Builders of assembly and packing machines need a ready-made toothed belt linear axis to carry grippers and small tools quickly along a straight line. They bolt it to a machine bed and add their own motor, switches and controls. Motors must fit on either side of either end, with one adaptor length for all four places. A worn belt must be changeable with the motor and both ends of the axis in place. The controls home the slide against an end at creep speed; the machine has its own crash stops.

We expect to sell 1,500 a year, at a middle price. Other strokes will follow and may change only cut lengths. We are a machining shop for automation parts. Dies and moulds must serve every stroke, and one fitter assembles each axis.

| Need | Target or limit |
|---|---|
| Working stroke | 600 mm |
| Payload | 14 kg |
| Feed force | 800 N |
| Speed; acceleration with payload | 4 m/s; 40 m/s² |
| Force at the middle of the load face, down or sideways, one at a time | 6,890 N |
| Length x width x height, without motor | at most 1,150 x 135 x 125 mm |
| Mass | at most 22 kg |
| Protection; surroundings | IP40; -10 to 60 °C |
| Motor adaptor | 62 mm spigot, 4 mm long; four M6 on 64 x 54 mm; mandrel for a 23 H7 bore, starting about 5 mm inside the face |
| Payload plate | eight M6 with 9 H7 centring seats, two rows 20 mm apart at 40 mm pitch |
| Machine bed | size 8 slot nuts in two rows 40 mm apart |

---

## What the belt and guide must carry

The slide with its bearings and belt clamps should weigh about 2.4 kg, an estimate. Acceleration then takes (14 + 2.4) x 40 = 656 N, within the 800 N feed force. I allow 70 N for drag, so the drive pulley must pull 870 N.

Neither belt run may go slack, so the pretension must exceed 870 N. I set 1,000 N. The tight run then reaches about 1,000 + 800 = 1,800 N, which sizes the clamps.

The 6,890 N load rules out plain sliding bearings: at a friction of 0.1 they would drag with 689 N and use up most of the feed force. I take a recirculating ball guide.

## Where the belt runs

| Choice | Alternative | Why it loses |
|---|---|---|
| Belt beside the rail | Belt between guide and load plate | The clamp's 14.7 mm sleeve would raise this 111.5 mm axis to 126 mm, over the limit |
| Two ball blocks, 126 mm apart | One block | The feed force acts 50 mm beside the rail: 800 x 0.05 = 40 N m. Two blocks take this with 317 N each; one has only its 52 mm steel body, so 770 N at its ends |
| Tension at the slide | Movable pulley | The motor's centring and screw holes would have to move with the pulley |
| Bearings 9 mm wide | The same 35 x 62 bearing, 14 mm wide | Its inner face would lie 14.3 mm from the belt's middle; a belt clamp needs 16.8 mm to pass |

The rail is 42 mm wide and lies 25 mm to one side of the middle. The 30 mm belt lies 25 mm to the other. Its upper run has an open trough, and its lower run returns through a closed chamber in the profile.

The profile is 600 + 200 + 2 x 23 = 846 mm long. With two 100 mm housings the axis measures 1,046 mm.

## One shaft for four motor faces

The belt has 5 mm pitch and the pulley 25 teeth, so a turn moves the slide 125 mm. That is the smallest count whose groove floors, at 17.64 mm radius, clear the 35 mm bearing journals. With 24 teeth they would lie at 16.85 mm and the hob would cut the journals.

The user's motor must give 870 N x 19.89 mm = 17.3 N m at 4 / 0.125 x 60 = 1,920 rpm. No motor or gearbox is included.

The pulley is off-centre, so its hollow shaft continues 50 mm towards the far side. Both ends lie 4.7 mm under the motor faces, and one adaptor fits everywhere. In the 34 / 23 mm stub the torque causes about 3 MPa of shear.

The 62 mm bearings match the motor spigot, so on the belt side one bore serves both. A shoulder holds the inner bearing and a circlip the outer one.

At the drive pulley the two runs pull at most about 2,800 N, or 1,400 N a bearing. With a dynamic rating of about 12 kN, life is (12 / 1.4)³ = 630 million turns, or 79,000 km. A coupling that pushes the long stub sideways cuts this.

## Clamps that leave through the lid

Each end of the open belt sits on a toothed plate inside a cast sleeve. The sleeve hangs from a T-shaped head in the slide, and an M8 screw draws it inward. Each clamp has 8 mm of take-up.

The sleeve is 33.6 mm wide. It passes between the pulley's guide washers, 34.6 mm apart, and through a 35.2 mm opening in the housing top. With the snap-on caps off, belt and clamps come out while housings and motor stay.

The belt pulls 12.5 mm below the tension screw: 1,800 x 0.0125 = 22.5 N m. The clamp's head is therefore 50 mm long, and about 46 mm of it takes this moment with 490 N at each end.

## Holding the ends on

Three M6 screws and two dowels hold each housing. The screws sit low, clear of the belt ways, 7 mm above the housing's lower edge. At about 8 kN each they close the joint with 3 x 8,000 x 0.007 = 168 N m. If the full 870 N presses on a buffer 82 mm above that edge, it opens the joint with 71 N m.

## Materials and processes at 1,500 a year

| Piece | Material | Process and what it asks |
|---|---|---|
| Profile | Aluminium 6063-T6 | Extruded, sawn, rail seat milled; one section for every stroke |
| Drive and return housings | Aluminium 6063-T6 | One extrusion across the axis, then milled and bored as mirror images |
| Slide | Aluminium 6061-T6 | Extruded and milled; the stronger alloy serves its threads |
| Pulley | Stainless steel 303 | Turned from tube, hobbed, journals and bore ground; needs relief beside the teeth |
| Belt guide washer | Stainless steel 303 | Turned in one chucking |
| Clamp body, clamp plate | Stainless steel 304 | Investment cast; the body is then milled, drilled and tapped |
| Cap | ABS | Moulded, with slides for its barbs |
| Disc | Acetal | Moulded with a springy rim |
| Buffer | TPU | Moulded; soft enough for its lower barb to strip out of the mould |

Bought parts are the guide with its cover tape, the belt (380 teeth, 1,900 mm), 16007-2RS bearings, circlips, grease nipples, dowels and screws. There are no cables or hoses. Two grooves along each of the profile's shoulders take the user's slot switches.

## From rail to tension

1. Screw down and cover the rail, run on both blocks and fit the slide.
2. Build each pulley with its washers and bearings, fit it in its housing and bolt the housing on.
3. Thread the belt down one opening, through the return chamber and up the other.
4. Close a clamp on each belt end above its housing, lower it and run it along the trough into the slide.
5. Tension the belt, then fit the caps and the three discs that close unused motor openings.

The blocks are greased through nipples at the slide's ends. That one fitter can do all this alone is not shown yet; a trial build must settle it.

## Check against the brief

The model below still lacks a stronger guide and a trough cover. Both hold up its release.

| Target | Verdict |
|---|---|
| 600 mm stroke | Met; the buffers stand 19.5 mm beyond each end |
| 14 kg at 40 m/s² | To be tested with the belt; it takes 656 N plus drag, within the 800 N and 70 N allowed. With the stronger guide's blocks the slide may weigh at most 800 / 40 - 14 = 6 kg, and the steel band's drag must fit within the 70 N |
| 800 N feed force | To be tested, with belt life; first the belt's permitted pull must be checked against the tight run's 1,800 N |
| 4 m/s | To be tested at 1,920 rpm |
| 6,890 N down | Met at rest, with no margin on the guide's rating of 6,890 N. Missed at full feed force: the belt pulls 50 mm beside the rail and 40 mm under the load face, which adds 40 N m of yaw and 32 N m of pitch. Against a rating of 380 N m each, they use a fifth of the guide's capacity. The stronger guide in the next row cures this too |
| 6,890 N sideways | Missed at the load face. It lies 30.5 mm above the ball tracks, which adds 210 N m of roll against a rating of 144 N m. With force and roll combined, about 2,800 N is allowed. At full feed force the guide needs 1 + 210 / 144 + 72 / 380 = 2.65 times its present ratings, and more if it lifts the load face. One that fits the size limits has to be found, and will change the profile and slide dies |
| Size | To be checked again with the stronger guide and the steel band: 1,046 x 120 x 111.5 mm without them, which leaves 104 mm of length, 15 mm of width and 13.5 mm of height |
| Mass | To be checked once the stronger guide is chosen: 19.5 kg by estimate with the present one, so the change of guide and the steel band may add 2.5 kg at most |
| IP40 | Missed along the trough: a 1 mm wire can enter its open mouth. A steel band led through the slide must cover it; its way over the clamps' heads, which reach almost to the slide's ends, has to be worked out and may cost length and height |
| -10 to 60 °C | To be tested, chiefly the discs' grip. In the cold the aluminium profile shrinks more than the belt's glass cords and the pretension falls; how far has to be worked out, as it may lose only 130 N before a run can go slack |
| Motor and payload interfaces | Met: all four motor faces have a 62 H7 centring at least 4.5 mm deep for the 4 mm spigot, four M6 on 64 x 54 mm and the 23 H7 bore 4.7 mm inside; the slide has eight M6 with 9 H7 seats, in two rows 20 mm apart at 40 mm pitch |
| Machine bed | Met in size, with 8.2 mm slot mouths in two rows 40 mm apart; the housings cover the slots' ends, so nuts added later must swing in from below |
| Belt change with ends and motor in place | Belt and clamps pass by the clearances above, 0.5 mm a side between the washers. The trough's steel band must come off first; that it can, with ends and motor in place, is still to be shown |
| Other strokes | Met: only profile, rail, tape, belt and the trough's steel band change length, and with them the number of rail screws |
| Homing at creep speed | To be tested; the slide meets slightly less than half of each buffer |
| Middle price | Not costed; parts, dies, moulds and the fitter's time have to be priced at 1,500 a year |

Three more weak spots stay open. The clamp's small play lets it tilt and bend the tension screw, so that screw needs its bending stress worked out before release, and a fatigue test. The buffers do not absorb a crash; the instructions must call for the machine's own crash stops. The axis can be driven backwards, so upright use needs a brake on the motor, and that brake holds nothing if the belt tears. The brief asks for no upright use; the instructions must forbid it unless the machine itself can catch the slide.

design.py (build123d, millimetres) builds the pieces and their assembly, and ends with product, the parts list, where each made piece names the folder of its shop programs. Its other words: bodies: what moves as one, the first standing still; joins: how the copies of a body hold; joints: a tree, each at 0 in the pose drawn; flexible: thin and springy; stops: copies that meet at the end of a range; couples: gears, screws, belts and cables; order: each copy with the way it comes from, and how far; show: about six seconds of the product at work; stands: false if it is held, hung or bolted down; mounted: what a wall, door or bench holds; in_place: wound, tied or threaded where it sits; yearly: how many are made in a year; spec: the ratings, loads, sizes and flows of such a product; tools: tool points with their payload. Part 1 of 2:

FILE: design.py
"""Toothed belt linear axis, size 120, 600 mm stroke, with a recirculating ball guide."""
import math

from build123d import *


# ---- Axis: x along the stroke, belt side at -y, z = 0 under the profile
STROKE = 600
STROKE_MARGIN = 23                      # slide end to housing at the end of the working stroke
SLIDE_L = 200
PROFILE_L = STROKE + SLIDE_L + 2 * STROKE_MARGIN
SLIDE_X = 248
RAIL_Y, BELT_Y = 25, -25
SHAFT_Z = 51.6
LEAD_IN = 0.5
EDGE_BREAK = 0.3                        # on the cut edges of the slide and the housings
DRILL_POINT = 140

# ---- Metric threads to ISO 261, clearance holes to ISO 273
PITCH = {2.5: 0.45, 4: 0.7, 5: 0.8, 6: 1, 8: 1.25}
TAP_DRILL = {4: 3.3, 5: 4.2, 6: 5, 8: 6.8}
CLEARANCE = {2.5: 2.9, 4: 4.5, 6: 6.6, 8: 9}
RUN_OUT = 3                             # pitches of drilled hole under a blind thread

# ---- Belt drive: S5M belt and pulleys to JIS B 1857, 25 teeth, 125 mm a turn
FEED_FORCE, DRAG = 800, 70              # N
PRETENSION = 1000                       # N; more than feed force and drag, so that neither run goes slack
BELT_PITCH, TEETH = 5, 25
FEED = BELT_PITCH * TEETH
PITCH_R = FEED / (2 * math.pi)
CORD_OFFSET = 0.48                      # cord line above the belt's land
BELT_W, BELT_BACK = 30, 1.5
TOOTH_W, TOOTH_H, TOOTH_R = 3.25, 1.91, 0.5                     # the flanks are arcs of the tooth's width, about points on the cord line
GROOVE_FLANK_R, GROOVE_H, GROOVE_TIP_R, GROOVE_ROOT_R = 3.31, 1.77, 0.55, 0.25      # the tooth's tip seats on the groove's floor
GROOVE_W = 3.34                         # on the cord line, which gives the standard's 3.25 at the rim
PULLEY_R = PITCH_R - CORD_OFFSET
BELT_LAND_Z = SHAFT_Z + PULLEY_R

# ---- Pulley and its bearings: 16007-2RS to ISO 15, DIN 472 ring
BEARING_BORE, BEARING_D, BEARING_W = 35, 62, 9                  # narrow, so that a belt clamp passes between the two
BEARING_SPLIT_D, SEAL_D, SEAL_SINK = 44, 55, 0.4
WASHER_D, WASHER_T, WASHER_HUB_D, WASHER_FLARE, WASHER_PLAY = 45, 2, 39, 10, 0.1        # guide the belt
WASHER_FALL = (WASHER_D - WASHER_HUB_D) / 2 * math.tan(math.radians(WASHER_FLARE))
TEETH_W = 34.6
JOURNAL_D = BEARING_BORE + 0.015        # m5, ground
NECK_D, NECK_W, NECK_RAMP = 34.8, 1, 0.4                        # grinding relief at each shoulder
SHAFT_BORE = 23                         # H7, ground, for the coupling's expanding mandrel
BEARING_GAP = TEETH_W + 2 * WASHER_T
SHAFT_PROUD = 2                         # beyond each bearing
JOURNAL_SPAN = BEARING_GAP + 2 * (BEARING_W + SHAFT_PROUD)
STUB_L = -2 * BELT_Y                    # the shaft runs on to the far side, so that one coupling fits both motor faces
STUB_D, STUB_RAMP = 34, 2               # the far bearing passes over it, and is led onto its journal
PULLEY_L = JOURNAL_SPAN + STUB_L
RING_D, RING_T, RING_GROOVE_W = 65, 2, 2.15                     # the groove keeps the standard's 4.5 from the housing's face
RING_BACK, RING_TIP, RING_LUG_D, RING_EYE_D, RING_EYE_R, RING_EYE_ANGLE = 5.5, 3.5, 6, 2.5, 28, 16

# ---- Profile
PROFILE_W, PROFILE_H = 115, 76.5
EDGE_R, CAVITY_R, SLOT_R = 1, 2.5, 0.5
WALL_H, SHOULDER_H, SHOULDER_R, DECK_W = 54, 74, 50, 94
SWITCH_SLOTS = (9.5, 18.3)              # along the shoulder; 8 mm slot switches
SWITCH_MOUTH, SWITCH_W, SWITCH_LIP, SWITCH_DEPTH = 5.2, 6.4, 1.6, 4.8
GROOVE_Z, GROOVE_MOUTH, GROOVE_DEPTH, GROOVE_LIP, GROOVE_HOOK = 15.5, 5.5, 5, 2, 2      # for mounting clamps
NUT_SLOT_Y, NUT_MOUTH, NUT_LIP, NUT_W, NUT_DEPTH = 20, 8.2, 4.5, 20, 12.3               # size 8 slot nuts
TROUGH_MOUTH, TROUGH_LIP = 27.5, 1.5
TROUGH_W, TROUGH_FLOOR = 35.2, 58.5     # about 0.8 clear of the belt clamps
RETURN_W, RETURN_Z = 37, (27.5, 38)     # chamber of the belt's lower run
OUTER_WALL, WEB, FLOOR_Z, HAUNCH = 4.5, 3, 15.5, 6              # stiffening cavities
CEILING_Z = TROUGH_FLOOR - WEB
TIE_PITCH, TIE_Z, TIE_L = 41, 7.5, 110  # three M6 screws hold each housing
TIE_THREAD, TIE_RELIEF_D, TIE_RELIEF = 20, 8, 50
TIE_SEAT_D, TIE_SEAT = 10.5, 6.5
DOWEL_D, DOWEL_L, DOWEL_Y, DOWEL_Z = 6, 20, 49.5, 33            # locating pins
DOWEL_GRIP, DOWEL_PLAY = 0.02, 0.1      # pressed into the housing, free in the profile
DOWEL_DRILL_D, DOWEL_BOSS, DOWEL_HOLE = 5.8, 7, 12

# ---- Guide: wide series, size 27
RAIL_W, RAIL_H, RAIL_SEAT_Z = 42, 15, 74.5
RAIL_L = PROFILE_L - 1
RAIL_CHAMFER, RACE_DEPTH, RACE_Z = 2, 2.5, (2, 4.5, 8.5, 11)
TAPE_W, TAPE_T = 37.6, 0.3              # steel tape over the rail screws
RAIL_ROWS, RAIL_PITCH, RAIL_PAIRS = 24, 60, 14                  # M4 rail screws
RAIL_SEAT_D, RAIL_SEAT, RAIL_SCREW_L = 7.5, 5.3, 20
SEAT_T = 12                             # tapped deck under the rail
BLOCK_W, BLOCK_STEEL_L, BLOCK_CAP_L = 62, 52, 10.5
GUIDE_H, BLOCK_GAP, BLOCK_PLAY = 27, 3, 0.05
BLOCK_X = 63
BLOCK_HOLES, BLOCK_THREAD = (32, 46), 6                         # M6
NIPPLE_Z, NIPPLE_AF, NIPPLE_H, NIPPLE_THREAD = 21, 7, 2.2, 5
GREASE_PORT, GREASE_WAY_D = 7, 2        # from the nipple down to the rail
END_CAP_INSET, END_SCREW_Y, END_SEAT_D, END_SEAT = 0.3, (-12, 12), 4.8, 2.7
END_PANEL_W, END_PANEL = 30, 0.5        # sunk panel round the nipple
END_SCREW_L, END_THREAD = 12, 6         # M2.5

# ---- Pulley housing: x from its inner face outward
HOUSING_L, HOUSING_W, HOUSING_FOOT, HOUSING_H = 100, 120, 0.5, 90.5
SHAFT_X = 50
CROWN_R = 160                           # the top falls away from above the shaft
PULLEY_X = PROFILE_L / 2 + SHAFT_X
RECESS = 4.5                            # plain 62 H7 centring for the motor's flange on both sides
COUPLING_D = 56                         # room for shaft and coupling on the far side
RING_SEAT = HOUSING_W / 2 + BELT_Y - BEARING_GAP / 2 - BEARING_W
BORE_DEPTH = RING_SEAT + 2 * BEARING_W + BEARING_GAP
MOTOR_HOLES, MOTOR_THREAD = (64, 54), 10                        # M6, round the 62 H7 centring
FOOT_Z, FOOT_PITCH, FOOT_THREAD = 22, 80, 14                    # M8, for a mounting foot
FOOT_PIN_PITCH, FOOT_PIN_D, FOOT_PIN_DEPTH = 40, 7, 2
POCKET_L, POCKET_W, POCKET_R = 66, TROUGH_W, 6.5                # opening under the cap, by which belt and clamps are changed
WINDOW_H, WINDOW_DEPTH, WINDOW_R = 14, 35, 6.5                  # way of the lower run
WINDOW_Z = sum(RETURN_Z) / 2
CATCH_X, CATCH_Z, CATCH_H, CATCH_DEPTH, CATCH_R = (10, 26), 78, 3, 1, 8         # grooves for the cap's barbs

# ---- Buffer: a hollow spring, guided in its bore. The slide's edge presses it flush, and the slide then lies on the housing.
# It serves for homing at creep speed; emergency buffers and shock absorbers are accessories
BUFFER_Y, BUFFER_Z, BUFFER_HOLE_D, BUFFER_H, BUFFER_EDGE = -48.5, 82.5, 10, 3.5, 0.5
BUFFER_D = BUFFER_HOLE_D + 0.1          # a light press
BUFFER_HOLE, BUFFER_LEAD_IN = 12, 0.3
BUFFER_CORE_D, BUFFER_CORE = 6.5, 13    # room for the wall to bulge into
BUFFER_BARB_D, BUFFER_BARBS, BUFFER_BARB_L = 10.5, 2, 1.5       # barbs grip the foot of the bore
BUFFER_CREST = LEAD_IN + BUFFER_BARBS * BUFFER_BARB_L - BUFFER_HOLE

# ---- Cap and disc
CAP_W, CAP_H, CAP_STRAIGHT = 39, 5, SHAFT_X
CAP_FLANK_R, CAP_NOSE_R, CAP_CROWN_R, CAP_EDGE_R = 64, 4, 130, 1.5
CAP_WALL, CAP_DRAFT, CAP_PLAY, CAP_APRON = 2, 3, 0.2, 16
LEG_T, BARB, BARB_H, BARB_LAND = 1.5, 0.7, 2.5, 0.5             # snap legs; a 45 degree back lets the cap be prised off
LUG_W, LUG_T, LUG_H = 18, 1.5, 4        # locating lug
RIB_Y, RIB_T, GUSSET = 7, 1.2, 8        # two ribs brace apron, roof and lug
DRAFT = 1
DISC_WALL, DISC_PLAY = 1, 0.4           # the stiff face is free in the centring
BAND_D, BAND_H = BEARING_D + 0.05, 0.8  # the foot of the springy rim is a light press in it
BEADS, BEAD_ANGLE, BEAD_D = 3, 10, 62.7                         # short beads spring the rim, and keep that grip when the moulding is small or cold
BEAD_LEAD, BEAD_LAND = 0.8, 0.3
BEAD_Z = BEAD_LEAD + BEAD_LAND - RECESS
PRY_W, PRY_DEPTH = 4, 0.7               # notch for a blade
DISC_PLACES = ((1, 1), (-1, 1), (-1, -1))                       # end and side

# ---- Slide: origin in the middle of its length, y and z as in the axis
SLIDE_BACK, SLIDE_W, SLIDE_TOP, SLIDE_FOOT = 59, 107, 111.5, 77.5
SLIDE_FRONT = SLIDE_BACK - SLIDE_W
LOAD_FACE_W, SLIDE_STEP = 68, 1
SLIDE_FALL_W, SLIDE_FALL, SLIDE_EDGE_R = 25.5, 5, 1.5
BLOCK_TOP = RAIL_SEAT_Z + GUIDE_H
BLOCK_ROOM, BLOCK_LEAD_IN = BLOCK_W + 0.5, 1
BLOCK_SEAT_D, BLOCK_SEAT, BLOCK_SCREW_L = 11, 5.3, 10           # low heads; the tips stay 0.7 off the end of the blocks' threads
LOAD_PITCH, LOAD_COUNT = (40, 20), (4, 2)                       # M6 with 9 H7 seats for centring sleeves
CENTRING_D, CENTRING_DEPTH = 9, 2.1
RELIEF_W, RELIEF_H = 9, 1.5
RELIEF_L = 15                           # over the blocks' end caps only, so that the load holes keep the whole plate
SMALL_X, SMALL_PITCH = 48, (20, 55)     # M5
FLAG_PITCH, FLAG_Z = 140, 87.5          # M5, for a switch flag
FLAG_THREAD, FLAG_DEPTH = 7, 8.5        # flat-bottomed, short of the T-channel
CHANNEL_W, CHANNEL_R, CHANNEL_TOP = 22.4, 4.5, 91
TEE_W, TEE_H, TEE_R = 27, 4, 6.5
CHANNEL_L = 63                          # each clamp can be drawn 8 further in
TENSION_Z = 84                          # an M8 screw draws its clamp inward to tension the belt
TENSION_THREAD, TENSION_L = 23, 60

# ---- Belt clamps: origin on the belt's back, in the middle of the sleeve; x toward the slide's end
CLAMP_X, CLAMP_L, CLAMP_PLAY, CLAMP_R = 81, 35, 0.2, 0.8
CLAMP_Z = BELT_LAND_Z + BELT_BACK
TAIL_L = 15                             # neck and wings run on past the sleeve: the long guide takes the belt's moment off the screw
WING_PLAY, WING_STOCK = 0.05, 0.5       # above and below the milled wings
NOSE_L, NOSE_RISE, NOSE_SIDE = 3, 1.5, 1                        # lead-in that lifts the clamp off the trough's floor
CLAMP_H = CHANNEL_TOP - WING_PLAY - CLAMP_Z
NECK_WIDTH, WING_W, WING_T = CHANNEL_W - 2 * CLAMP_PLAY, TEE_W - 2 * CLAMP_PLAY, TEE_H - 2 * WING_PLAY
TENSION_SEAT_D, TENSION_SEAT = 13.5, 14                         # open at the top
SLEEVE_W, SLEEVE_ROOF, SLEEVE_FLOOR, TUNNEL_W = 33.6, 1.7, 5, 30.6      # runs in the trough, round the belt's end
SLEEVE_BLEND = 1.5                      # between roof and neck
NOTCH_L, NOTCH_H = 3.5, 6               # clears the pulley as the clamp is lifted out of a housing
PLATE_W, PLATE_T, PLATE_TEETH, TOOTH_PLAY = 30, 6, 8, 0.1       # S5M-toothed plate under the belt
HEEL_W, HEEL_T, HEEL_H = 26, BELT_PITCH, 3                      # takes the belt's pull into the sleeve, and passes the trough's mouth
PLATE_LIFT = 0.5                        # room to slide plate and belt in
TUNNEL_H = BELT_BACK + PLATE_T + PLATE_LIFT
SET_SCREW_X, SET_SCREW_L = (-8, 8), 5   # M4, tightened to 0.4 N m, press the plate into the belt

ABOVE = (Align.CENTER, Align.CENTER, Align.MIN)
BELOW = (Align.CENTER, Align.CENTER, Align.MAX)


def grid(pitches, counts=(2, 2), centre=(0, 0)):
    """The points of a centred rectangular pattern."""
    return [(centre[0] + (i - (counts[0] - 1) / 2) * pitches[0], centre[1] + (j - (counts[1] - 1) / 2) * pitches[1])
            for i in range(counts[0]) for j in range(counts[1])]


RAIL_HOLE_X = [x for x, _ in grid((RAIL_PITCH, 0), (RAIL_PAIRS, 1))]
RAIL_ROW_Y = [RAIL_Y - RAIL_ROWS / 2, RAIL_Y + RAIL_ROWS / 2]
TIE_Y = [-TIE_PITCH, 0, TIE_PITCH]
MOTOR_POINTS = grid(MOTOR_HOLES, centre=(SHAFT_X, SHAFT_Z))
BLOCK_POINTS = [p for s in (-1, 1) for p in grid(BLOCK_HOLES, centre=(s * BLOCK_X, RAIL_Y))]
LOAD_POINTS = grid(LOAD_PITCH, LOAD_COUNT, (0, RAIL_Y))
RELIEF_POINTS = grid((SLIDE_L, LOAD_PITCH[1]), centre=(0, RAIL_Y))
SMALL_POINTS = [p for s in (-1, 1) for p in grid(SMALL_PITCH, centre=(s * SMALL_X, RAIL_Y))]


def drilled_depth(size, thread):
    return thread + RUN_OUT * PITCH[size]


def point_length(d):
    return d / 2 / math.tan(math.radians(DRILL_POINT / 2))


def blind_hole(d, depth, thread_d=None, thread=0, lead_in=0):
    """A drilled hole from z = 0 down, with its point, its tapped or reamed length and its lead-in."""
    mouth = (thread_d or d) / 2
    points = [(0, 0), (mouth + lead_in, 0)]
    if lead_in:
        points.append((mouth, -lead_in))
    if thread:
        points += [(mouth, -thread), (d / 2, -thread)]
    points += [(d / 2, -depth), (0, -depth - point_length(d))]
    with BuildPart(mode=Mode.PRIVATE) as hole:
        with BuildSketch(Plane.XZ):
            Polygon(*points, align=None)
        revolve(axis=Axis.Z)
    return hole.part


def tapped_hole(size, thread, lead_in=0):
    return blind_hole(TAP_DRILL[size], drilled_depth(size, thread), size, thread, lead_in)


def shoulder_arc():
    return Edge.make_three_point_arc(*[RadiusArc((PROFILE_W / 2, WALL_H), (DECK_W / 2, SHOULDER_H), -SHOULDER_R, mode=Mode.PRIVATE) @ t for t in (0, 0.5, 1)])


SHOULDER = shoulder_arc()


def profile_section():
    """The extruded section, in y and z."""
    half, inner = PROFILE_W / 2, PROFILE_W / 2 - OUTER_WALL
    spine = BELT_Y + RETURN_W / 2
    with BuildSketch(mode=Mode.PRIVATE) as section:
        with BuildLine():
            Polyline((DECK_W / 2, SHOULDER_H), (DECK_W / 2, PROFILE_H), (0, PROFILE_H), (0, 0), (half, 0), (half, WALL_H))
            add(SHOULDER)
        make_face()
        fillet(section.vertices().group_by(Axis.Y)[0].sort_by(Axis.X)[-1], EDGE_R)
        # switch slots, square to the shoulder
        for along in SWITCH_SLOTS:
            t = along / SHOULDER.length
            with Locations(Location(SHOULDER @ t, math.degrees(math.atan2((SHOULDER % t).Y, (SHOULDER % t).X)))):
                Rectangle(SWITCH_MOUTH, SWITCH_DEPTH + SWITCH_LIP, mode=Mode.SUBTRACT)
                with Locations((0, (SWITCH_LIP + SWITCH_DEPTH) / 2)):
                    RectangleRounded(SWITCH_W, SWITCH_DEPTH - SWITCH_LIP, EDGE_R, mode=Mode.SUBTRACT)
        # hooked groove for mounting clamps
        with Locations((half, GROOVE_Z + GROOVE_MOUTH / 2)):
            RectangleRounded(2 * GROOVE_DEPTH, GROOVE_MOUTH, SLOT_R, mode=Mode.SUBTRACT)
        with Locations((half - (GROOVE_DEPTH + GROOVE_LIP) / 2, GROOVE_Z)):
            RectangleRounded(GROOVE_DEPTH - GROOVE_LIP, 2 * GROOVE_HOOK, EDGE_R, mode=Mode.SUBTRACT)
        # nut slot
        with Locations((NUT_SLOT_Y, 0)):
            Rectangle(NUT_MOUTH, 2 * NUT_LIP + 2, mode=Mode.SUBTRACT)
        with Locations((NUT_SLOT_Y, (NUT_LIP + NUT_DEPTH) / 2)):
            RectangleRounded(NUT_W, NUT_DEPTH - NUT_LIP, CAVITY_R, mode=Mode.SUBTRACT)
        mirror(about=Plane.YZ)
        # belt trough, with lips over the belt's edges
        with Locations((BELT_Y, (TROUGH_FLOOR + PROFILE_H - TROUGH_LIP) / 2)):
            RectangleRounded(TROUGH_W, PROFILE_H - TROUGH_LIP - TROUGH_FLOOR, SLOT_R, mode=Mode.SUBTRACT)
        with Locations((BELT_Y, PROFILE_H)):
            Rectangle(TROUGH_MOUTH, 4 * TROUGH_LIP, mode=Mode.SUBTRACT)
        with Locations((BELT_Y, WINDOW_Z)):
            RectangleRounded(RETURN_W, RETURN_Z[1] - RETURN_Z[0], EDGE_R, mode=Mode.SUBTRACT)
        # stiffening cavities
        low, boss, deck = inner - GROOVE_DEPTH, DOWEL_Y - DOWEL_BOSS, RAIL_SEAT_Z - SEAT_T
        haunch = CEILING_Z - HAUNCH
        with BuildSketch(mode=Mode.SUBTRACT) as cavities:
            Polygon((spine + WEB, FLOOR_Z), (RAIL_Y - WEB / 2, FLOOR_Z), (RAIL_Y - WEB / 2, deck), (spine + WEB, deck), align=None)
            Polygon((RAIL_Y + WEB / 2, FLOOR_Z), (boss, FLOOR_Z), (boss, DOWEL_Z + DOWEL_BOSS), (inner, DOWEL_Z + DOWEL_BOSS), (inner, haunch),
                    (inner - (deck - haunch), deck), (RAIL_Y + WEB / 2, deck), align=None)
            Polygon((-inner, RETURN_Z[1] + WEB), (spine, RETURN_Z[1] + WEB), (spine, CEILING_Z), (HAUNCH - inner, CEILING_Z), (-inner, haunch), align=None)
            Polygon((-low, FLOOR_Z), (spine, FLOOR_Z), (spine, RETURN_Z[0] - WEB), (-low, RETURN_Z[0] - WEB), align=None)
            fillet(cavities.vertices(), CAVITY_R)
        # ports for the housings' screws
        with Locations(*[(y, TIE_Z) for y in TIE_Y]):
            Circle(TAP_DRILL[6] / 2, mode=Mode.SUBTRACT)
    return section.sketch


def make_profile():
    with BuildPart() as profile:
        extrude(Plane.YZ * profile_section(), PROFILE_L / 2, both=True)
        # rail seat, with a datum shoulder on the belt side
        with Locations((0, RAIL_Y - RAIL_W / 2, RAIL_SEAT_Z)):
            Box(PROFILE_L, PROFILE_W / 2, RAIL_H, align=(Align.CENTER, Align.MIN, Align.MIN), mode=Mode.SUBTRACT)
        with Locations(*[(x, y, RAIL_SEAT_Z) for x in RAIL_HOLE_X for y in RAIL_ROW_Y]):
            Hole(4 / 2, SEAT_T)
        for end in (-1, 1):
            with Locations(Plane(origin=(end * PROFILE_L / 2, 0, 0), x_dir=(0, end, 0), z_dir=(end, 0, 0))):
                with Locations(*[(y, TIE_Z) for y in TIE_Y]):
                    Cylinder(6 / 2, TIE_THREAD, align=BELOW, mode=Mode.SUBTRACT)
                with Locations((-DOWEL_Y, DOWEL_Z), (DOWEL_Y, DOWEL_Z)):
                    add(blind_hole(DOWEL_D + DOWEL_PLAY, DOWEL_HOLE, lead_in=LEAD_IN), mode=Mode.SUBTRACT)
    return profile.part


def housing_height(x):
    return HOUSING_H - CROWN_R + math.sqrt(CROWN_R ** 2 - max(x - SHAFT_X, 0) ** 2)


def housing_section(stock=0):
    """The housing's extruded outline, in x and z."""
    with BuildSketch(mode=Mode.PRIVATE) as section:
        with BuildLine():
            Polyline((SHAFT_X, HOUSING_H), (-stock, HOUSING_H), (-stock, HOUSING_FOOT), (HOUSING_L, HOUSING_FOOT), (HOUSING_L, housing_height(HOUSING_L)))
            RadiusArc((SHAFT_X, HOUSING_H), (HOUSING_L, housing_height(HOUSING_L)), CROWN_R)
        make_face()
        fillet(section.vertices().group_by(Axis.X)[-1], SLOT_R)
        with Locations((SHAFT_X, SHAFT_Z)):
            Circle(COUPLING_D / 2, mode=Mode.SUBTRACT)
    return section.sketch


def housing_blank():
    """The housing's block with its two belt ways."""
    with BuildPart(mode=Mode.PRIVATE) as blank:
        extrude(Plane.XZ * housing_section(), HOUSING_W / 2, both=True)
        with BuildSketch(Plane.XY.offset(TROUGH_FLOOR)):
            with Locations((0, BELT_Y)):
                RectangleRounded(2 * POCKET_L, POCKET_W, POCKET_R)
        extrude(amount=HOUSING_H, mode=Mode.SUBTRACT)
        with BuildSketch(Plane.YZ):
            with Locations((BELT_Y, WINDOW_Z)):
                RectangleRounded(RETURN_W, WINDOW_H, WINDOW_R)
        extrude(amount=WINDOW_DEPTH, mode=Mode.SUBTRACT)
    return blank.part


def make_drive_housing():
    side = HOUSING_W / 2
    with BuildPart() as housing:
        add(housing_blank())
        # edge breaks round both sides, the inner face and the belt opening
        sides, inner = housing.faces().sort_by(Axis.Y), housing.faces().sort_by(Axis.X)[0]
        rim = [e for e in housing.edges() if all(abs(v.Y - BELT_Y) < POCKET_W / 2 + 0.1 and v.Z > housing_height(v.X) - 0.1 and v.X < POCKET_L + 0.1 for v in e.vertices())]
        chamfer([*sides[0].outer_wire().edges(), *sides[-1].outer_wire().edges(), *inner.edges(), *rim], EDGE_BREAK)
        # bearing bore with the retaining ring's groove, and the far side's centring recess
        with Locations(Plane(origin=(SHAFT_X, -side, SHAFT_Z), z_dir=(0, -1, 0))):
            CounterSinkHole(BEARING_D / 2, BEARING_D / 2 + LEAD_IN, BORE_DEPTH, 90)
            with Locations((0, 0, -RING_SEAT)):
                Cylinder(RING_D / 2, RING_GROOVE_W, align=ABOVE, mode=Mode.SUBTRACT)
        with Locations(Plane(origin=(SHAFT_X, side, SHAFT_Z), z_dir=(0, 1, 0))):
            CounterSinkHole(BEARING_D / 2, BEARING_D / 2 + LEAD_IN, RECESS, 90)
            with Locations((0, 0, -RECESS)):
                CounterSinkHole(COUPLING_D / 2, COUPLING_D / 2 + 2 * LEAD_IN, RECESS, 90)
        for s in (-1, 1):
            # the motor's screw holes
            with Locations(*[Plane(origin=(x, s * side, z), z_dir=(0, s, 0)) for x, z in MOTOR_POINTS]):
                add(tapped_hole(6, MOTOR_THREAD, EDGE_BREAK), mode=Mode.SUBTRACT)
        # grooves for the cap's barbs
        with BuildSketch(Plane.XY.offset(CATCH_Z)):
            with Locations((sum(CATCH_X) / 2, BELT_Y)):
                RectangleRounded(CATCH_X[1] - CATCH_X[0] + 2 * CATCH_R, POCKET_W + 2 * CATCH_DEPTH, CATCH_R)
        extrude(amount=-CATCH_H, mode=Mode.SUBTRACT)
        # inner face
        with Locations(*[Plane(origin=(0, y, DOWEL_Z), z_dir=(-1, 0, 0)) for y in (-DOWEL_Y, DOWEL_Y)]):
            add(blind_hole(DOWEL_DRILL_D, DOWEL_L / 2 + 1, DOWEL_D - DOWEL_GRIP, DOWEL_L / 2, LEAD_IN), mode=Mode.SUBTRACT)
        with Locations(Plane(origin=(0, BUFFER_Y, BUFFER_Z), z_dir=(-1, 0, 0))):
            CounterSinkHole(BUFFER_HOLE_D / 2, BUFFER_HOLE_D / 2 + BUFFER_LEAD_IN, BUFFER_HOLE, 90)
        with Locations(*[Plane(origin=(0, y, TIE_Z), z_dir=(-1, 0, 0)) for y in TIE_Y]):
            add(blind_hole(TIE_RELIEF_D, TIE_RELIEF), mode=Mode.SUBTRACT)
        # outer face
        with Locations(Plane.YZ.offset(HOUSING_L)):
            with Locations(*[(y, TIE_Z) for y in TIE_Y]):
                CounterBoreHole(CLEARANCE[6] / 2, TIE_SEAT_D / 2, TIE_SEAT)
            with Locations((-FOOT_PITCH / 2, FOOT_Z), (FOOT_PITCH / 2, FOOT_Z)):
                add(tapped_hole(8, FOOT_THREAD), mode=Mode.SUBTRACT)
            with Locations((-FOOT_PIN_PITCH / 2, FOOT_Z), (FOOT_PIN_PITCH / 2, FOOT_Z)):
                Hole(FOOT_PIN_D / 2, FOOT_PIN_DEPTH)
        chamfer([wire.edge() for wire in housing.faces().sort_by(Axis.X)[-1].inner_wires()], EDGE_BREAK)
    return housing.part


def make_return_housing():
    drive_housing = make_drive_housing()
    with BuildPart() as housing:
        mirror(drive_housing, about=Plane.YZ)
    return housing.part


def tooth_form(width, flank_r, depth, corner_r):
    """An S5M tooth or groove. It points along x from the cord line, where it has that width; depth counts from the belt's land."""
    with BuildSketch(mode=Mode.PRIVATE) as form:
        Rectangle(CORD_OFFSET + depth, 2 * width, align=(Align.MIN, Align.CENTER))
        for s in (-1, 1):
            with Locations((0, s * (flank_r - width / 2))):
                Circle(flank_r, mode=Mode.INTERSECT)
        fillet(form.vertices().group_by(Axis.X)[-1], corner_r)
    return form.sketch


def pulley_section():
    """The pulley's toothed outline."""
    groove = Pos(PITCH_R, 0) * Rot(Z=180) * tooth_form(GROOVE_W, GROOVE_FLANK_R, GROOVE_H, GROOVE_ROOT_R)
    with BuildSketch(mode=Mode.PRIVATE) as section:
        Circle(PULLEY_R)
        with PolarLocations(0, TEETH):
            add(groove, mode=Mode.SUBTRACT)
        tips = [v for v in section.vertices() if math.hypot(v.X, v.Y) > PULLEY_R - 0.01]
        fillet(tips, GROOVE_TIP_R)
    return section.sketch


def make_pulley():
    with BuildPart() as pulley:
        Cylinder(JOURNAL_D / 2, JOURNAL_SPAN)
        with Locations((0, 0, -JOURNAL_SPAN / 2)):
            Cone(STUB_D / 2, JOURNAL_D / 2, STUB_RAMP, align=BELOW)
            Cylinder(STUB_D / 2, STUB_L, align=BELOW)
        Hole(SHAFT_BORE / 2)
        ends = pulley.edges().filter_by(GeomType.CIRCLE).group_by(Axis.Z)
        chamfer(ends[0] + ends[-1], LEAD_IN)
        with BuildSketch(Plane.XZ):
            Polygon((NECK_D / 2, 0), (JOURNAL_D / 2, 0), (JOURNAL_D / 2, TEETH_W / 2 + NECK_W), (NECK_D / 2, TEETH_W / 2 + NECK_W - NECK_RAMP), align=None)
            mirror(about=Plane.XZ)
        revolve(axis=Axis.Z, mode=Mode.SUBTRACT)
        with BuildSketch():
            add(pulley_section())
            Circle(SHAFT_BORE / 2, mode=Mode.SUBTRACT)
        extrude(amount=TEETH_W / 2, both=True)
    return pulley.part


def make_guide_washer():
    """Flared on both sides, so that it goes on either way round and touches only the bearing's inner ring."""
    bore = (BEARING_BORE + WASHER_PLAY) / 2
    with BuildPart() as washer:
        with BuildSketch(Plane.XZ):
            Polygon((bore, 0), (WASHER_D / 2, 0), (WASHER_D / 2, WASHER_T / 2 - WASHER_FALL), (WASHER_HUB_D / 2, WASHER_T / 2), (bore, WASHER_T / 2), align=None)
            mirror(about=Plane.XZ)
        revolve(axis=Axis.Z)
    return washer.part


def slide_section(stock=0):
    """The slide's extruded section, in y and z; stock lies on the load face and the block seats."""
    edge, deck = SLIDE_BACK - LOAD_FACE_W, SLIDE_TOP - SLIDE_STEP
    datum = RAIL_Y - BLOCK_W / 2
    with BuildSketch(mode=Mode.PRIVATE) as section:
        with BuildLine():
            Polyline((SLIDE_FRONT, deck - SLIDE_FALL), (SLIDE_FRONT, SLIDE_FOOT), (SLIDE_BACK, SLIDE_FOOT), (SLIDE_BACK, SLIDE_TOP + stock),
                     (edge, SLIDE_TOP + stock), (edge, deck), (SLIDE_FRONT + SLIDE_FALL_W, deck))
            TangentArc((SLIDE_FRONT + SLIDE_FALL_W, deck), (SLIDE_FRONT, deck - SLIDE_FALL), tangent=(-1, 0))
        make_face()
        fillet(section.vertices().group_by(Axis.X)[0].sort_by(Axis.Y)[-1], SLIDE_EDGE_R)
        fillet(section.vertices().group_by(Axis.Y)[0], SLOT_R)
        with Locations((datum + stock, BLOCK_TOP - stock)):
            Rectangle(BLOCK_ROOM - stock, GUIDE_H, align=(Align.MIN, Align.MAX), mode=Mode.SUBTRACT)
        with Locations((datum + BLOCK_ROOM / 2, SLIDE_FOOT)):
            Trapezoid(BLOCK_ROOM + 2 * BLOCK_LEAD_IN, 2 * BLOCK_LEAD_IN, 45, align=(Align.CENTER, Align.MIN), mode=Mode.SUBTRACT)
    return section.sketch


def slide_blank():
    """The slide's bar, with the reliefs over the blocks' end caps."""
    with BuildPart(mode=Mode.PRIVATE) as blank:
        extrude(Plane.YZ * slide_section(), SLIDE_L / 2, both=True)
        with BuildSketch(Plane.XY.offset(BLOCK_TOP)):
            with Locations(*RELIEF_POINTS):
                SlotOverall(2 * RELIEF_L, RELIEF_W)
        extrude(amount=RELIEF_H, mode=Mode.SUBTRACT)
    return blank.part


def make_slide():
    plate = SLIDE_TOP - BLOCK_TOP
    with BuildPart() as slide:
        add(slide_blank())
        # edge breaks round both ends and along the load face
        ends = slide.edges().group_by(Axis.X)
        chamfer(ends[0] + ends[-1] + slide.edges().filter_by(Axis.X).group_by(Axis.Z)[-1], EDGE_BREAK)
        with Locations((0, 0, SLIDE_TOP)):
            with Locations(*BLOCK_POINTS):
                CounterBoreHole(CLEARANCE[6] / 2, BLOCK_SEAT_D / 2, BLOCK_SEAT, plate)
            with Locations(*LOAD_POINTS):
                CounterBoreHole(6 / 2, CENTRING_D / 2, CENTRING_DEPTH, plate)
            with Locations(*SMALL_POINTS):
                Hole(5 / 2, plate)
        # T-channels for the belt clamps, with a lead-in at each mouth
        for width, corner, depth in ((CHANNEL_W, CHANNEL_R, CHANNEL_TOP - SLIDE_FOOT), (TEE_W, TEE_R, TEE_H)):
            with BuildSketch(Plane.XY.offset(CHANNEL_TOP)):
                with Locations((-SLIDE_L / 2, BELT_Y), (SLIDE_L / 2, BELT_Y)):
                    RectangleRounded(2 * CHANNEL_L, width, corner)
            extrude(amount=-depth, mode=Mode.SUBTRACT)
        ends = slide.edges().group_by(Axis.X)
        chamfer([e for e in ends[0] + ends[-1] if all(abs(v.Y - BELT_Y) < TEE_W / 2 + 0.1 and v.Z < CHANNEL_TOP + 0.1 for v in e.vertices())], LEAD_IN)
        with Locations(*[Plane(origin=(s * (SLIDE_L / 2 - CHANNEL_L), BELT_Y, TENSION_Z), z_dir=(s, 0, 0)) for s in (-1, 1)]):
            add(tapped_hole(8, TENSION_THREAD, LEAD_IN), mode=Mode.SUBTRACT)
        with Locations(*[Plane(origin=(s * FLAG_PITCH / 2, SLIDE_FRONT, FLAG_Z), z_dir=(0, -1, 0)) for s in (-1, 1)]):
            CounterBoreHole(TAP_DRILL[5] / 2, 5 / 2, FLAG_THREAD, FLAG_DEPTH)
        # the holes' mouths in the load face and the belt side
        faces = slide.faces().sort_by(Axis.Z)[-1], slide.faces().sort_by(Axis.Y)[0]
        chamfer([wire.edge() for face in faces for wire in face.inner_wires()], EDGE_BREAK)
    return slide.part


def clamp_tee(rise=0, side=0):
    """The section of the clamp's neck and wings as cast, in y and z; drawn in by a lead-in's rise under the wings, and at the sides and top."""
    top, under = CLAMP_H + WING_STOCK - side, CLAMP_H - WING_T - WING_STOCK + rise
    neck, wing = NECK_WIDTH / 2 - side, WING_W / 2 - side
    with BuildSketch(mode=Mode.PRIVATE) as tee:
        Polygon((-neck, SLEEVE_ROOF), (neck, SLEEVE_ROOF), (neck, under), (wing, under), (wing, top), (-wing, top), (-wing, under), (-neck, under), align=None)
        fillet([v for v in tee.vertices() if math.dist((abs(v.X), v.Y), (neck, under)) < 0.01], SLOT_R)
    return tee.sketch


def clamp_casting():
    top, end = (Align.CENTER, Align.MAX), CLAMP_L / 2
    nose = Plane.YZ.offset(-end - TAIL_L)
    with BuildPart(mode=Mode.PRIVATE) as casting:
        with BuildSketch(Plane.YZ) as section:
            add(clamp_tee())
            with Locations((0, SLEEVE_ROOF)):
                RectangleRounded(SLEEVE_W, SLEEVE_ROOF + TUNNEL_H + SLEEVE_FLOOR, CLAMP_R, align=top)
            fillet([v for v in section.vertices() if math.dist((abs(v.X), v.Y), (NECK_WIDTH / 2, SLEEVE_ROOF)) < 0.01], SLEEVE_BLEND)
            RectangleRounded(TUNNEL_W, TUNNEL_H, CLAMP_PLAY, align=top, mode=Mode.SUBTRACT)
        extrude(amount=end, both=True)
        # tail, and its nose
        extrude(nose.offset(NOSE_L) * clamp_tee(), TAIL_L - NOSE_L, dir=(1, 0, 0))
        loft([nose * clamp_tee(NOSE_RISE + WING_STOCK, NOSE_SIDE), nose.offset(NOSE_L) * clamp_tee()], ruled=True)
    return casting.part


def make_clamp_body():
    with BuildPart() as clamp:
        add(clamp_casting())
        # the wings are milled above and below
        with Locations((0, 0, CLAMP_H)):
            Box(2 * (CLAMP_L + TAIL_L), SLEEVE_W, WING_T, align=ABOVE, mode=Mode.SUBTRACT)
        with Locations(*[(0, s * (NECK_WIDTH + WING_W) / 2, CLAMP_H - WING_T) for s in (-1, 1)]):
            Box(2 * (CLAMP_L + TAIL_L), WING_W, WING_T, align=BELOW, mode=Mode.SUBTRACT)
        # notch, and the tension screw's seat and hole
        with Locations((CLAMP_L / 2, 0, -TUNNEL_H - SLEEVE_FLOOR)):
            Box(2 * NOTCH_L, 2 * SLEEVE_W, 2 * NOTCH_H, mode=Mode.SUBTRACT)
        with BuildSketch(Plane.YZ.offset(CLAMP_L / 2)):
            with Locations((0, TENSION_Z - CLAMP_Z + TENSION_SEAT_D / 2)):
                SlotCenterToCenter(TENSION_SEAT_D, TENSION_SEAT_D, rotation=90)
        extrude(amount=-TENSION_SEAT, mode=Mode.SUBTRACT)
        with Locations(Plane(origin=(CLAMP_L / 2, 0, TENSION_Z - CLAMP_Z), z_dir=(1, 0, 0))):
            Hole(CLEARANCE[8] / 2)
        with Locations(*[(x, 0, -TUNNEL_H) for x in SET_SCREW_X]):
            Cylinder(4 / 2, SLEEVE_FLOOR, align=BELOW, mode=Mode.SUBTRACT)
    return clamp.part


def make_clamp_plate():
    end = CLAMP_L / 2
    groove = Rot(Z=-90) * tooth_form(TOOTH_W + 2 * TOOTH_PLAY, TOOTH_W + TOOTH_PLAY, TOOTH_H + TOOTH_PLAY, TOOTH_R)
    with BuildPart() as plate:
        with BuildSketch(Plane.XZ) as section:
            Polygon((-end - HEEL_T, -PLATE_T - HEEL_H), (-end, -PLATE_T - HEEL_H), (-end, -PLATE_T), (end, -PLATE_T), (end, 0), (-end - HEEL_T, 0), align=None)
            fillet([v for v in section.vertices() if v.Y < 0], SLOT_R)
            with Locations((-HEEL_T / 2, CORD_OFFSET)), GridLocations(BELT_PITCH, 0, PLATE_TEETH, 1):
                add(groove, mode=Mode.SUBTRACT)
            fillet(section.vertices().group_by(Axis.Y)[-1].sort_by(Axis.X)[1:-1], GROOVE_TIP_R)
        extrude(amount=PLATE_W / 2, both=True)
        with Locations((-end - HEEL_T, -PLATE_W / 2, 0), (-end - HEEL_T, PLATE_W / 2, 0)):
            Box(2 * (HEEL_T + SLOT_R), PLATE_W - HEEL_W, PLATE_T + HEEL_H, align=BELOW, mode=Mode.SUBTRACT)
    return plate.part


def housing_top(lift=0, crown=None):
    """All that lies under the housing's top, in the cap's coordinates; raised by lift, and crowned across with that radius."""
    half, depth = CAP_W, 2 * CAP_APRON
    fall = crown - math.sqrt(crown ** 2 - half ** 2) if crown else 0
    with BuildPart(mode=Mode.PRIVATE) as top:
        with BuildSketch(Plane.YZ.offset(SHAFT_X)) as section:
            with BuildLine():
                Polyline((half, lift - fall), (half, -depth), (-half, -depth), (-half, lift - fall))
                if crown:
                    ThreePointArc((-half, lift - fall), (0, lift), (half, lift - fall))
                else:
                    Line((-half, lift), (half, lift))
            make_face()
        extrude(section.sketch, amount=-2 * SHAFT_X)
        revolve(section.sketch, Axis((SHAFT_X, 0, -CROWN_R), (0, 1, 0)), 45)
    return top.part


def cap_plan(z, wall):
    """The cap's pointed outline at height z, drawn in by a wall."""
    inset = z * math.tan(math.radians(CAP_DRAFT)) + wall
    half, flank = CAP_W / 2 - inset, CAP_FLANK_R - inset
    tip = CAP_STRAIGHT + math.sqrt(flank ** 2 - (flank - half) ** 2)
    with BuildSketch(mode=Mode.PRIVATE) as plan:
        with BuildLine():
            Polyline((CAP_STRAIGHT, half), (inset, half), (inset, -half), (CAP_STRAIGHT, -half))
            RadiusArc((CAP_STRAIGHT, -half), (tip, 0), -flank)
            RadiusArc((tip, 0), (CAP_STRAIGHT, half), -flank)
        make_face()
        fillet(plan.vertices().sort_by(Axis.X)[-1], CAP_NOSE_R - inset)
    return Plane.XY.offset(z) * plan.sketch


def cap_dome(wall=0):
    """The cap's outer body, or with a wall the room inside it."""
    drop = CAP_APRON / 2
    roof = housing_top(CAP_H - wall, CAP_CROWN_R - wall)
    with BuildPart(mode=Mode.PRIVATE) as dome:
        loft([cap_plan(-drop, wall), cap_plan(CAP_H + 1, wall)], ruled=True)
        add(roof, mode=Mode.INTERSECT)
        rim = [e for e in dome.edges() if min(v.Z for v in e.vertices()) > 1 - drop and e.center().X > wall + 1 and abs(e.center().X - SHAFT_X) > 0.1]
        fillet(rim, SLOT_R if wall else CAP_EDGE_R)
    return dome.part


def make_cap():
    outside, room, housing = cap_dome(), cap_dome(CAP_WALL), housing_top()
    half = POCKET_W / 2 - CAP_PLAY
    crest, root = CATCH_Z - HOUSING_H - (BARB - CAP_PLAY), CAP_H - CAP_WALL
    lug_x = POCKET_L - CAP_PLAY - LUG_T / 2
    with BuildPart() as ribs:
        with BuildSketch(Plane.XZ):
            Polygon((CAP_WALL / 2, root), (CAP_WALL / 2, -LUG_H - GUSSET), (CAP_WALL / 2 + 2 * GUSSET, -LUG_H), (lug_x, -LUG_H), (lug_x, root), align=None)
        extrude(amount=LUG_W, both=True)
        with BuildSketch(Plane.XY.offset(root)):
            with Locations((0, -RIB_Y), (0, RIB_Y)):
                Rectangle(2 * HOUSING_L, RIB_T)
        extrude(amount=-CAP_APRON, taper=DRAFT / 2, mode=Mode.INTERSECT)
    with BuildPart() as cap:
        add(outside)
        add(room, mode=Mode.SUBTRACT)
        add(housing, mode=Mode.SUBTRACT)
        # apron that closes the belt opening
        with BuildSketch():
            Rectangle(CAP_WALL, 2 * half, align=(Align.MIN, Align.CENTER))
        extrude(amount=-CAP_APRON, taper=DRAFT)
        # snap legs
        with BuildSketch(Plane.YZ.offset(CATCH_X[0])):
            Polygon((half - LEG_T - CAP_PLAY, root), (half - LEG_T, crest - BARB_H), (half - CAP_PLAY, crest - BARB_H), (half + BARB, crest - BARB_LAND), (half + BARB, crest),
                    (half, crest + BARB), (half, 0), ((CAP_W - CAP_WALL) / 2, 0), ((CAP_W - CAP_WALL) / 2, root), align=None)
            mirror(about=Plane.YZ)
        extrude(amount=CATCH_X[1] - CATCH_X[0])
        # lug against the opening's end
        with BuildSketch(Plane.XY.offset(root)):
            with Locations((lug_x, 0)):
                Rectangle(LUG_T, LUG_W)
        extrude(amount=-(root + LUG_H), taper=DRAFT)
        add(ribs.part)
        # blend legs, lug and ribs into the roof
        roots = [e for e in cap.edges() if e.length > GUSSET and CAP_WALL - 0.05 < (e @ 0.5).Z < root + 0.05 and abs((e @ 0.5).Y) < half - LEG_T
                 and CAP_WALL + SLOT_R < (e @ 0.5).X < POCKET_L and abs((e @ 0.5).X - SHAFT_X) > 0.1]
        fillet(roots, SLOT_R)
    return cap.part


def make_disc():
    rim, band, foot = (BEARING_D - DISC_PLAY) / 2, BAND_D / 2, BEAD_LEAD - RECESS
    with BuildPart() as bead:
        with BuildSketch(Plane.XZ.rotated((0, 0, -BEAD_ANGLE / 2))):
            Polygon((rim + 0.1, -RECESS), (BEAD_D / 2, foot), (BEAD_D / 2, BEAD_Z), (rim, BEAD_Z + BEAD_LEAD), (rim - DISC_WALL / 2, BEAD_Z), align=None)
        revolve(axis=Axis.Z, revolution_arc=BEAD_ANGLE)
    with BuildPart() as disc:
        with BuildSketch(Plane.XZ) as section:
            Polygon((0, 0), (0, -DISC_WALL), (rim - DISC_WALL, -DISC_WALL), (band - DISC_WALL + 0.1, -RECESS), (rim + 0.1, -RECESS),
                    (band, foot), (band, foot + BAND_H), (rim, 0), align=None)
            fillet(section.vertices().group_by(Axis.X)[1], SLOT_R)
        revolve(axis=Axis.Z)
        with PolarLocations(0, BEADS):
            add(bead.part)
        # the rim is open behind the notch, so that a blade gets under the face
        with Locations((0, PRY_DEPTH - rim, 0)):
            Box(PRY_W, DISC_WALL, RECESS, align=(Align.CENTER, Align.MAX, Align.MAX), mode=Mode.SUBTRACT)
        with Locations((0, -rim, -DISC_WALL)):
            Box(PRY_W, 2 * RECESS, RECESS, align=BELOW, mode=Mode.SUBTRACT)
    return disc.part


def make_buffer():
    r, foot = BUFFER_D / 2, BUFFER_CREST - BUFFER_BARBS * BUFFER_BARB_L
    barbs = [point for k in range(BUFFER_BARBS) for point in ((r, foot + k * BUFFER_BARB_L), (BUFFER_BARB_D / 2, foot + (k + 1) * BUFFER_BARB_L))]
    core_r, roof = BUFFER_CORE_D / 2 - BUFFER_CORE * math.tan(math.radians(DRAFT)), BUFFER_CORE - BUFFER_HOLE
    with BuildPart() as buffer:
        with BuildSketch(Plane.XZ) as section:
            Polygon((0, roof), (core_r, roof), (BUFFER_CORE_D / 2, -BUFFER_HOLE), (r - LEAD_IN / 2, -BUFFER_HOLE), *barbs, (r, barbs[-1][1]), (r, BUFFER_H), (0, BUFFER_H), align=None)
            fillet([v for v in section.vertices() if v.X > 0 and v.Y > 0], BUFFER_EDGE)
        revolve(axis=Axis.Z)
    return buffer.part


# ---- Bought pieces

def rail_section(play=0):
    """The rail's section; with play, the way through a block, which also clears the tape."""
    half, top = RAIL_W / 2 + play, RAIL_H - TAPE_T + play
    with BuildSketch(mode=Mode.PRIVATE) as section:
        Polygon((0, 0), (half, 0), (half, RACE_Z[0]), (half - RACE_DEPTH, RACE_Z[1]), (half - RACE_DEPTH, RACE_Z[2]), (half, RACE_Z[3]),
                (half, top - RAIL_CHAMFER), (half - RAIL_CHAMFER, top), (0, top), align=None)
        mirror(about=Plane.YZ)
        if play:
            with Locations((0, top)):
                Rectangle(2 * (half - RAIL_CHAMFER), 4 * TAPE_T)
    return section.sketch


def make_rail():
    with BuildPart() as rail:
        extrude(Plane.YZ * rail_section(), RAIL_L / 2, both=True)
        with Locations(*[(x, y - RAIL_Y, RAIL_H - TAPE_T) for x in RAIL_HOLE_X for y in RAIL_ROW_Y]):
            CounterBoreHole(CLEARANCE[4] / 2, RAIL_SEAT_D / 2, RAIL_SEAT)
    return rail.part


def make_rail_tape():
    with BuildPart() as tape:
        Box(RAIL_L, TAPE_W, TAPE_T, align=BELOW)
    return tape.part


def make_ball_block():
    with BuildPart() as block:
        with Locations((0, 0, BLOCK_GAP)):
            Box(BLOCK_STEEL_L, BLOCK_W, GUIDE_H - BLOCK_GAP, align=ABOVE)
        chamfer(block.edges().filter_by(Axis.X), LEAD_IN)
        extrude(Plane.YZ * rail_section(BLOCK_PLAY), BLOCK_STEEL_L, both=True, mode=Mode.SUBTRACT)
        with Locations(*[(x, y, GUIDE_H) for x, y in grid(BLOCK_HOLES)]):
            Hole(6 / 2, BLOCK_THREAD)
        with Locations(*[Plane(origin=(s * BLOCK_STEEL_L / 2, y, NIPPLE_Z), z_dir=(s, 0, 0)) for s in (-1, 1) for y in END_SCREW_Y]):
            Hole(2.5 / 2, END_THREAD)
    return block.part

def make_block_end_cap():
    with BuildPart() as cap:
        with Locations((0, 0, BLOCK_GAP)):
            Box(BLOCK_CAP_L, BLOCK_W - 2 * END_CAP_INSET, GUIDE_H - BLOCK_GAP - END_CAP_INSET, align=(Align.MIN, Align.CENTER, Align.MIN))
        extrude(Plane.YZ * rail_section(BLOCK_PLAY), BLOCK_CAP_L, mode=Mode.SUBTRACT)
        with Locations(Plane.YZ.offset(BLOCK_CAP_L)):
            with Locations((0, NIPPLE_Z)):
                Box(END_PANEL_W, GUIDE_H, END_PANEL, align=BELOW, mode=Mode.SUBTRACT)
                Hole(6 / 2, GREASE_PORT)
            with Locations(*[(y, NIPPLE_Z) for y in END_SCREW_Y]):
                CounterBoreHole(CLEARANCE[2.5] / 2, END_SEAT_D / 2, END_SEAT)
        with Locations((BLOCK_CAP_L - GREASE_PORT + GREASE_WAY_D / 4, 0, NIPPLE_Z)):
            Cylinder(GREASE_WAY_D / 2, NIPPLE_Z, align=BELOW, mode=Mode.SUBTRACT)
    return cap.part


def make_grease_nipple():
    with BuildPart() as nipple:
        with BuildSketch():
            RegularPolygon(NIPPLE_AF / 2, 6, major_radius=False)
        extrude(amount=NIPPLE_H)
        Cylinder(6 / 2, NIPPLE_THREAD, align=BELOW)
        with Locations((0, 0, NIPPLE_H)):
            CounterSinkHole(GREASE_WAY_D / 2, NIPPLE_AF / 2 - 1, counter_sink_angle=120)
    return nipple.part


def make_bearing_inner():
    with BuildPart() as ring:
        Cylinder(BEARING_SPLIT_D / 2, BEARING_W)
        Hole(BEARING_BORE / 2)
    return ring.part


def make_bearing_outer():
    with BuildPart() as ring:
        Cylinder(BEARING_D / 2, BEARING_W)
        chamfer(ring.edges().filter_by(GeomType.CIRCLE), LEAD_IN)
        Hole(BEARING_SPLIT_D / 2 + 0.05)
        with Locations((0, 0, -BEARING_W / 2), (0, 0, BEARING_W / 2)):
            Cylinder(SEAL_D / 2, 2 * SEAL_SINK, mode=Mode.SUBTRACT)
    return ring.part


def make_retaining_ring():
    reach = RING_D * math.tan(math.radians(RING_EYE_ANGLE)) - RING_LUG_D * RING_D / RING_EYE_R / 2
    with BuildPart() as ring:
        with BuildSketch():
            Circle(RING_D / 2)
            with Locations(((RING_BACK - RING_TIP) / 2, 0)):
                Circle((RING_D - RING_BACK - RING_TIP) / 2, mode=Mode.SUBTRACT)
            with PolarLocations(RING_EYE_R, 2, -RING_EYE_ANGLE, 4 * RING_EYE_ANGLE):
                Circle(RING_LUG_D / 2)
                Circle(RING_EYE_D / 2, mode=Mode.SUBTRACT)
            Polygon((0, 0), (RING_D, -reach), (RING_D, reach), align=None, mode=Mode.SUBTRACT)
        extrude(amount=RING_T)
    return ring.part


def make_screw(size, length, low=False):
    """ISO 4762, or with a low head DIN 7984."""
    head, height, key = {6: (10, 4, 4)}[size] if low else {2.5: (4.5, 2.5, 2), 4: (7, 4, 3), 6: (10, 6, 5), 8: (13, 8, 6)}[size]
    with BuildPart() as screw:
        Cylinder(head / 2, height, align=ABOVE)
        Cylinder(size / 2, length, align=BELOW)
        ends = screw.edges().filter_by(GeomType.CIRCLE).sort_by(Axis.Z)
        chamfer([ends[0], ends[-1]], size / 10)
        with BuildSketch(Plane.XY.offset(height)):
            RegularPolygon(key / 2, 6, major_radius=False)
        extrude(amount=-0.55 * size, mode=Mode.SUBTRACT)
    return screw.part


def make_set_screw():
    """ISO 4026 M4."""
    with BuildPart() as screw:
        Cylinder(4 / 2, SET_SCREW_L, align=BELOW)
        chamfer(screw.edges().sort_by(Axis.Z)[0], 0.5)
        with BuildSketch():
            RegularPolygon(2 / 2, 6, major_radius=False)
        extrude(amount=-2, mode=Mode.SUBTRACT)
    return screw.part


def make_dowel():
    with BuildPart() as dowel:
        Cylinder(DOWEL_D / 2, DOWEL_L, align=ABOVE)
        chamfer(dowel.edges().filter_by(GeomType.CIRCLE), DOWEL_D / 10)
    return dowel.part


BELT_L = 4 * PULLEY_X + FEED            # the whole way round both pulleys
BELT_END = CLAMP_X - CLAMP_L / 2 - HEEL_T                       # from the slide's middle to each end of the belt, on its plate's heel
BELT_TEETH = round((BELT_L - 2 * BELT_END) / BELT_PITCH)        # the length to cut: 380 teeth, 1900 mm
# Along the belt from the drive pulley's outermost point: the return pulley's, and the tooth in the middle of the drive end's clamp
RETURN_APEX = 2 * PULLEY_X + FEED / 2
CLAMPED_TOOTH = SLIDE_X + CLAMP_X - PULLEY_X - FEED / 4


def belt_point(s, depth):
    """The point s along the belt from the drive pulley's outermost point, lower run first, and depth inside its land."""
    span, bend, r = 2 * PULLEY_X, FEED / 2, PULLEY_R - depth
    s = (s + bend / 2) % BELT_L
    side = 1 if s < bend + span else -1
    s %= bend + span
    angle = math.pi * min(s / bend, 1)
    return side * (PULLEY_X - max(s - bend, 0) + r * math.sin(angle)), side * r * math.cos(angle)


def belt_tooth():
    """The edges of one tooth and its root fillets, each as its points (along the belt, depth)."""
    form = Rot(Z=90) * Pos(-CORD_OFFSET, 0) * tooth_form(TOOTH_W, TOOTH_W, TOOTH_H, TOOTH_R)
    with BuildSketch(mode=Mode.PRIVATE) as tooth:
        Rectangle(BELT_PITCH, BELT_BACK, align=(Align.CENTER, Align.MAX))
        add(form)
        fillet([v for v in tooth.vertices() if abs(v.Y) < 0.01 and abs(v.X) < TOOTH_W / 2], TOOTH_R)
    edges = [e for e in tooth.edges() if (e @ 0.5).Y > 0.01]
    return sorted(sorted(((e @ t).X, (e @ t).Y) for t in ((0, 1) if e.geom_type == GeomType.LINE else (0, 0.5, 1))) for e in edges)


def make_belt():
    first, tooth = CLAMPED_TOOTH - CLAMP_X + BELT_END + BELT_PITCH / 2, belt_tooth()
    teeth = [[[belt_point(first + k * BELT_PITCH + s, depth) for s, depth in edge] for edge in tooth] for k in range(BELT_TEETH)]
    outline = [edge for this, following in zip(teeth, teeth[1:] + teeth[:1]) for edge in (*this, [this[-1][-1], following[0][0]])]
    inside = Face(Wire([Edge.make_line(*edge) if len(edge) == 2 else Edge.make_three_point_arc(*edge) for edge in outline]))
    with BuildPart() as belt:
        with BuildSketch(Plane.XZ.offset(-BELT_W / 2)):
            SlotCenterToCenter(2 * PULLEY_X, 2 * (PULLEY_R + BELT_BACK))
            add(inside, mode=Mode.SUBTRACT)
        extrude(amount=BELT_W)
    return belt.part


def facing(point, way):
    """A place whose z points that way."""
    return Plane(origin=point, z_dir=way).location


def on_shaft(end, y, turn=0):
    """A place on a pulley's axis, with z toward the belt side and x outward."""
    return Pos(end * PULLEY_X, y, SHAFT_Z) * Rot(X=90) * Rot(Z=90 - 90 * end + turn)


ENDS = (1, -1)                          # drive end, return end
PULLEY_TURN = {end: 360 * ((apex - CLAMPED_TOOTH) % BELT_PITCH) / FEED for end, apex in zip(ENDS, (0, RETURN_APEX))}
BEARING_Y = [BELT_Y + s * (BEARING_GAP + BEARING_W) / 2 for s in (1, -1)]
WASHER_Y = [BELT_Y + s * (TEETH_W + WASHER_T) / 2 for s in (1, -1)]
TRAVEL = PROFILE_L / 2 - SLIDE_L / 2 - BUFFER_H                 # from the middle to a buffer: half the stroke and its overrun

if __name__ == "__main__":
    cap, disc, buffer, pulley = make_cap(), make_disc(), make_buffer(), make_pulley()
    clamp_body, clamp_plate, set_screw = make_clamp_body(), make_clamp_plate(), make_set_screw()
    block, end_cap, nipple, dowel = make_ball_block(), make_block_end_cap(), make_grease_nipple(), make_dowel()
    inner, outer, washer, ring = make_bearing_inner(), make_bearing_outer(), make_guide_washer(), make_retaining_ring()
    rail_screw, tie_screw, slide_screw, tension_screw = make_screw(4, RAIL_SCREW_L), make_screw(6, TIE_L), make_screw(6, BLOCK_SCREW_L, low=True), make_screw(8, TENSION_L)
    end_screw = make_screw(2.5, END_SCREW_L)
    turned = {1: Rot(Z=0), -1: Rot(Z=180)}
    blocks = {e: Pos(SLIDE_X + e * BLOCK_X, RAIL_Y, RAIL_SEAT_Z) * turned[e] for e in ENDS}
    clamps = {e: Pos(SLIDE_X + e * CLAMP_X, BELT_Y, CLAMP_Z) * turned[e] for e in ENDS}
    assembly = Compound(children=[
        Location((0, 0, 0)) * make_profile(),  # Profile-1
        Location((0, RAIL_Y, RAIL_SEAT_Z)) * make_rail(),  # Guide rail-1
        *[Location((x, y, RAIL_SEAT_Z + RAIL_H - TAPE_T - RAIL_SEAT)) * rail_screw for x in RAIL_HOLE_X for y in RAIL_ROW_Y],  # Rail screw
        Location((0, RAIL_Y, RAIL_SEAT_Z + RAIL_H)) * make_rail_tape(),  # Rail tape-1
        Location((PROFILE_L / 2, 0, 0)) * make_drive_housing(),  # Drive housing-1
        Location((-PROFILE_L / 2, 0, 0)) * make_return_housing(),  # Return housing-1
        *[facing((e * (PROFILE_L / 2 + HOUSING_L - TIE_SEAT), y, TIE_Z), (e, 0, 0)) * tie_screw for e in ENDS for y in TIE_Y],  # Housing screw
        *[facing((e * (PROFILE_L - DOWEL_L) / 2, y, DOWEL_Z), (e, 0, 0)) * dowel for e in ENDS for y in (-DOWEL_Y, DOWEL_Y)],  # Dowel
        *[on_shaft(e, BELT_Y, PULLEY_TURN[e]) * pulley for e in ENDS],  # Pulley
        *[on_shaft(e, y) * washer for e in ENDS for y in WASHER_Y],  # Belt guide washer
        *[on_shaft(e, y) * inner for e in ENDS for y in BEARING_Y],  # Bearing inner ring
        *[on_shaft(e, y) * outer for e in ENDS for y in BEARING_Y],  # Bearing outer ring
        *[on_shaft(e, RING_SEAT - HOUSING_W / 2) * ring for e in ENDS],  # Retaining ring
        *[Pos(e * PULLEY_X, s * HOUSING_W / 2, SHAFT_Z) * turned[-s] * Rot(X=90) * disc for e, s in DISC_PLACES],  # Disc
        *[Location((e * PROFILE_L / 2, BELT_Y, HOUSING_H)) * turned[e] * cap for e in ENDS],  # Cap
        *[facing((e * PROFILE_L / 2, BUFFER_Y, BUFFER_Z), (-e, 0, 0)) * buffer for e in ENDS],  # Buffer
        Location((0, BELT_Y, SHAFT_Z)) * make_belt(),  # Belt-1
        Location((SLIDE_X, 0, 0)) * make_slide(),  # Slide-1
        *[blocks[e] * block for e in ENDS],  # Ball block
        *[blocks[e] * turned[s] * Pos(BLOCK_STEEL_L / 2, 0, 0) * end_cap for e in ENDS for s in ENDS],  # Block end cap
        *[blocks[e] * turned[s] * facing((BLOCK_STEEL_L / 2 + BLOCK_CAP_L - END_SEAT, y, NIPPLE_Z), (1, 0, 0)) * end_screw for e in ENDS for s in ENDS for y in END_SCREW_Y],  # End cap screw
        *[blocks[e] * Pos(BLOCK_STEEL_L / 2 + BLOCK_CAP_L - END_PANEL, 0, NIPPLE_Z) * Rot(Y=90) * nipple for e in ENDS],  # Grease nipple
        *[Location((SLIDE_X + x, y, SLIDE_TOP - BLOCK_SEAT)) * slide_screw for x, y in BLOCK_POINTS],  # Slide screw
        *[clamps[e] * clamp_body for e in ENDS],  # Clamp body
        *[clamps[e] * Pos(0, 0, -BELT_BACK) * clamp_plate for e in ENDS],  # Clamp plate
        *[clamps[e] * facing((x, 0, -BELT_BACK - PLATE_T - SET_SCREW_L), (0, 0, -1)) * set_screw for e in ENDS for x in SET_SCREW_X],  # Clamp screw
        *[facing((SLIDE_X + e * (CLAMP_X + CLAMP_L / 2 - TENSION_SEAT), BELT_Y, TENSION_Z), (e, 0, 0)) * tension_screw for e in ENDS],  # Tension screw
    ])


def copies(name, *numbers):
    return [f"{name}-{n}" for n in numbers]
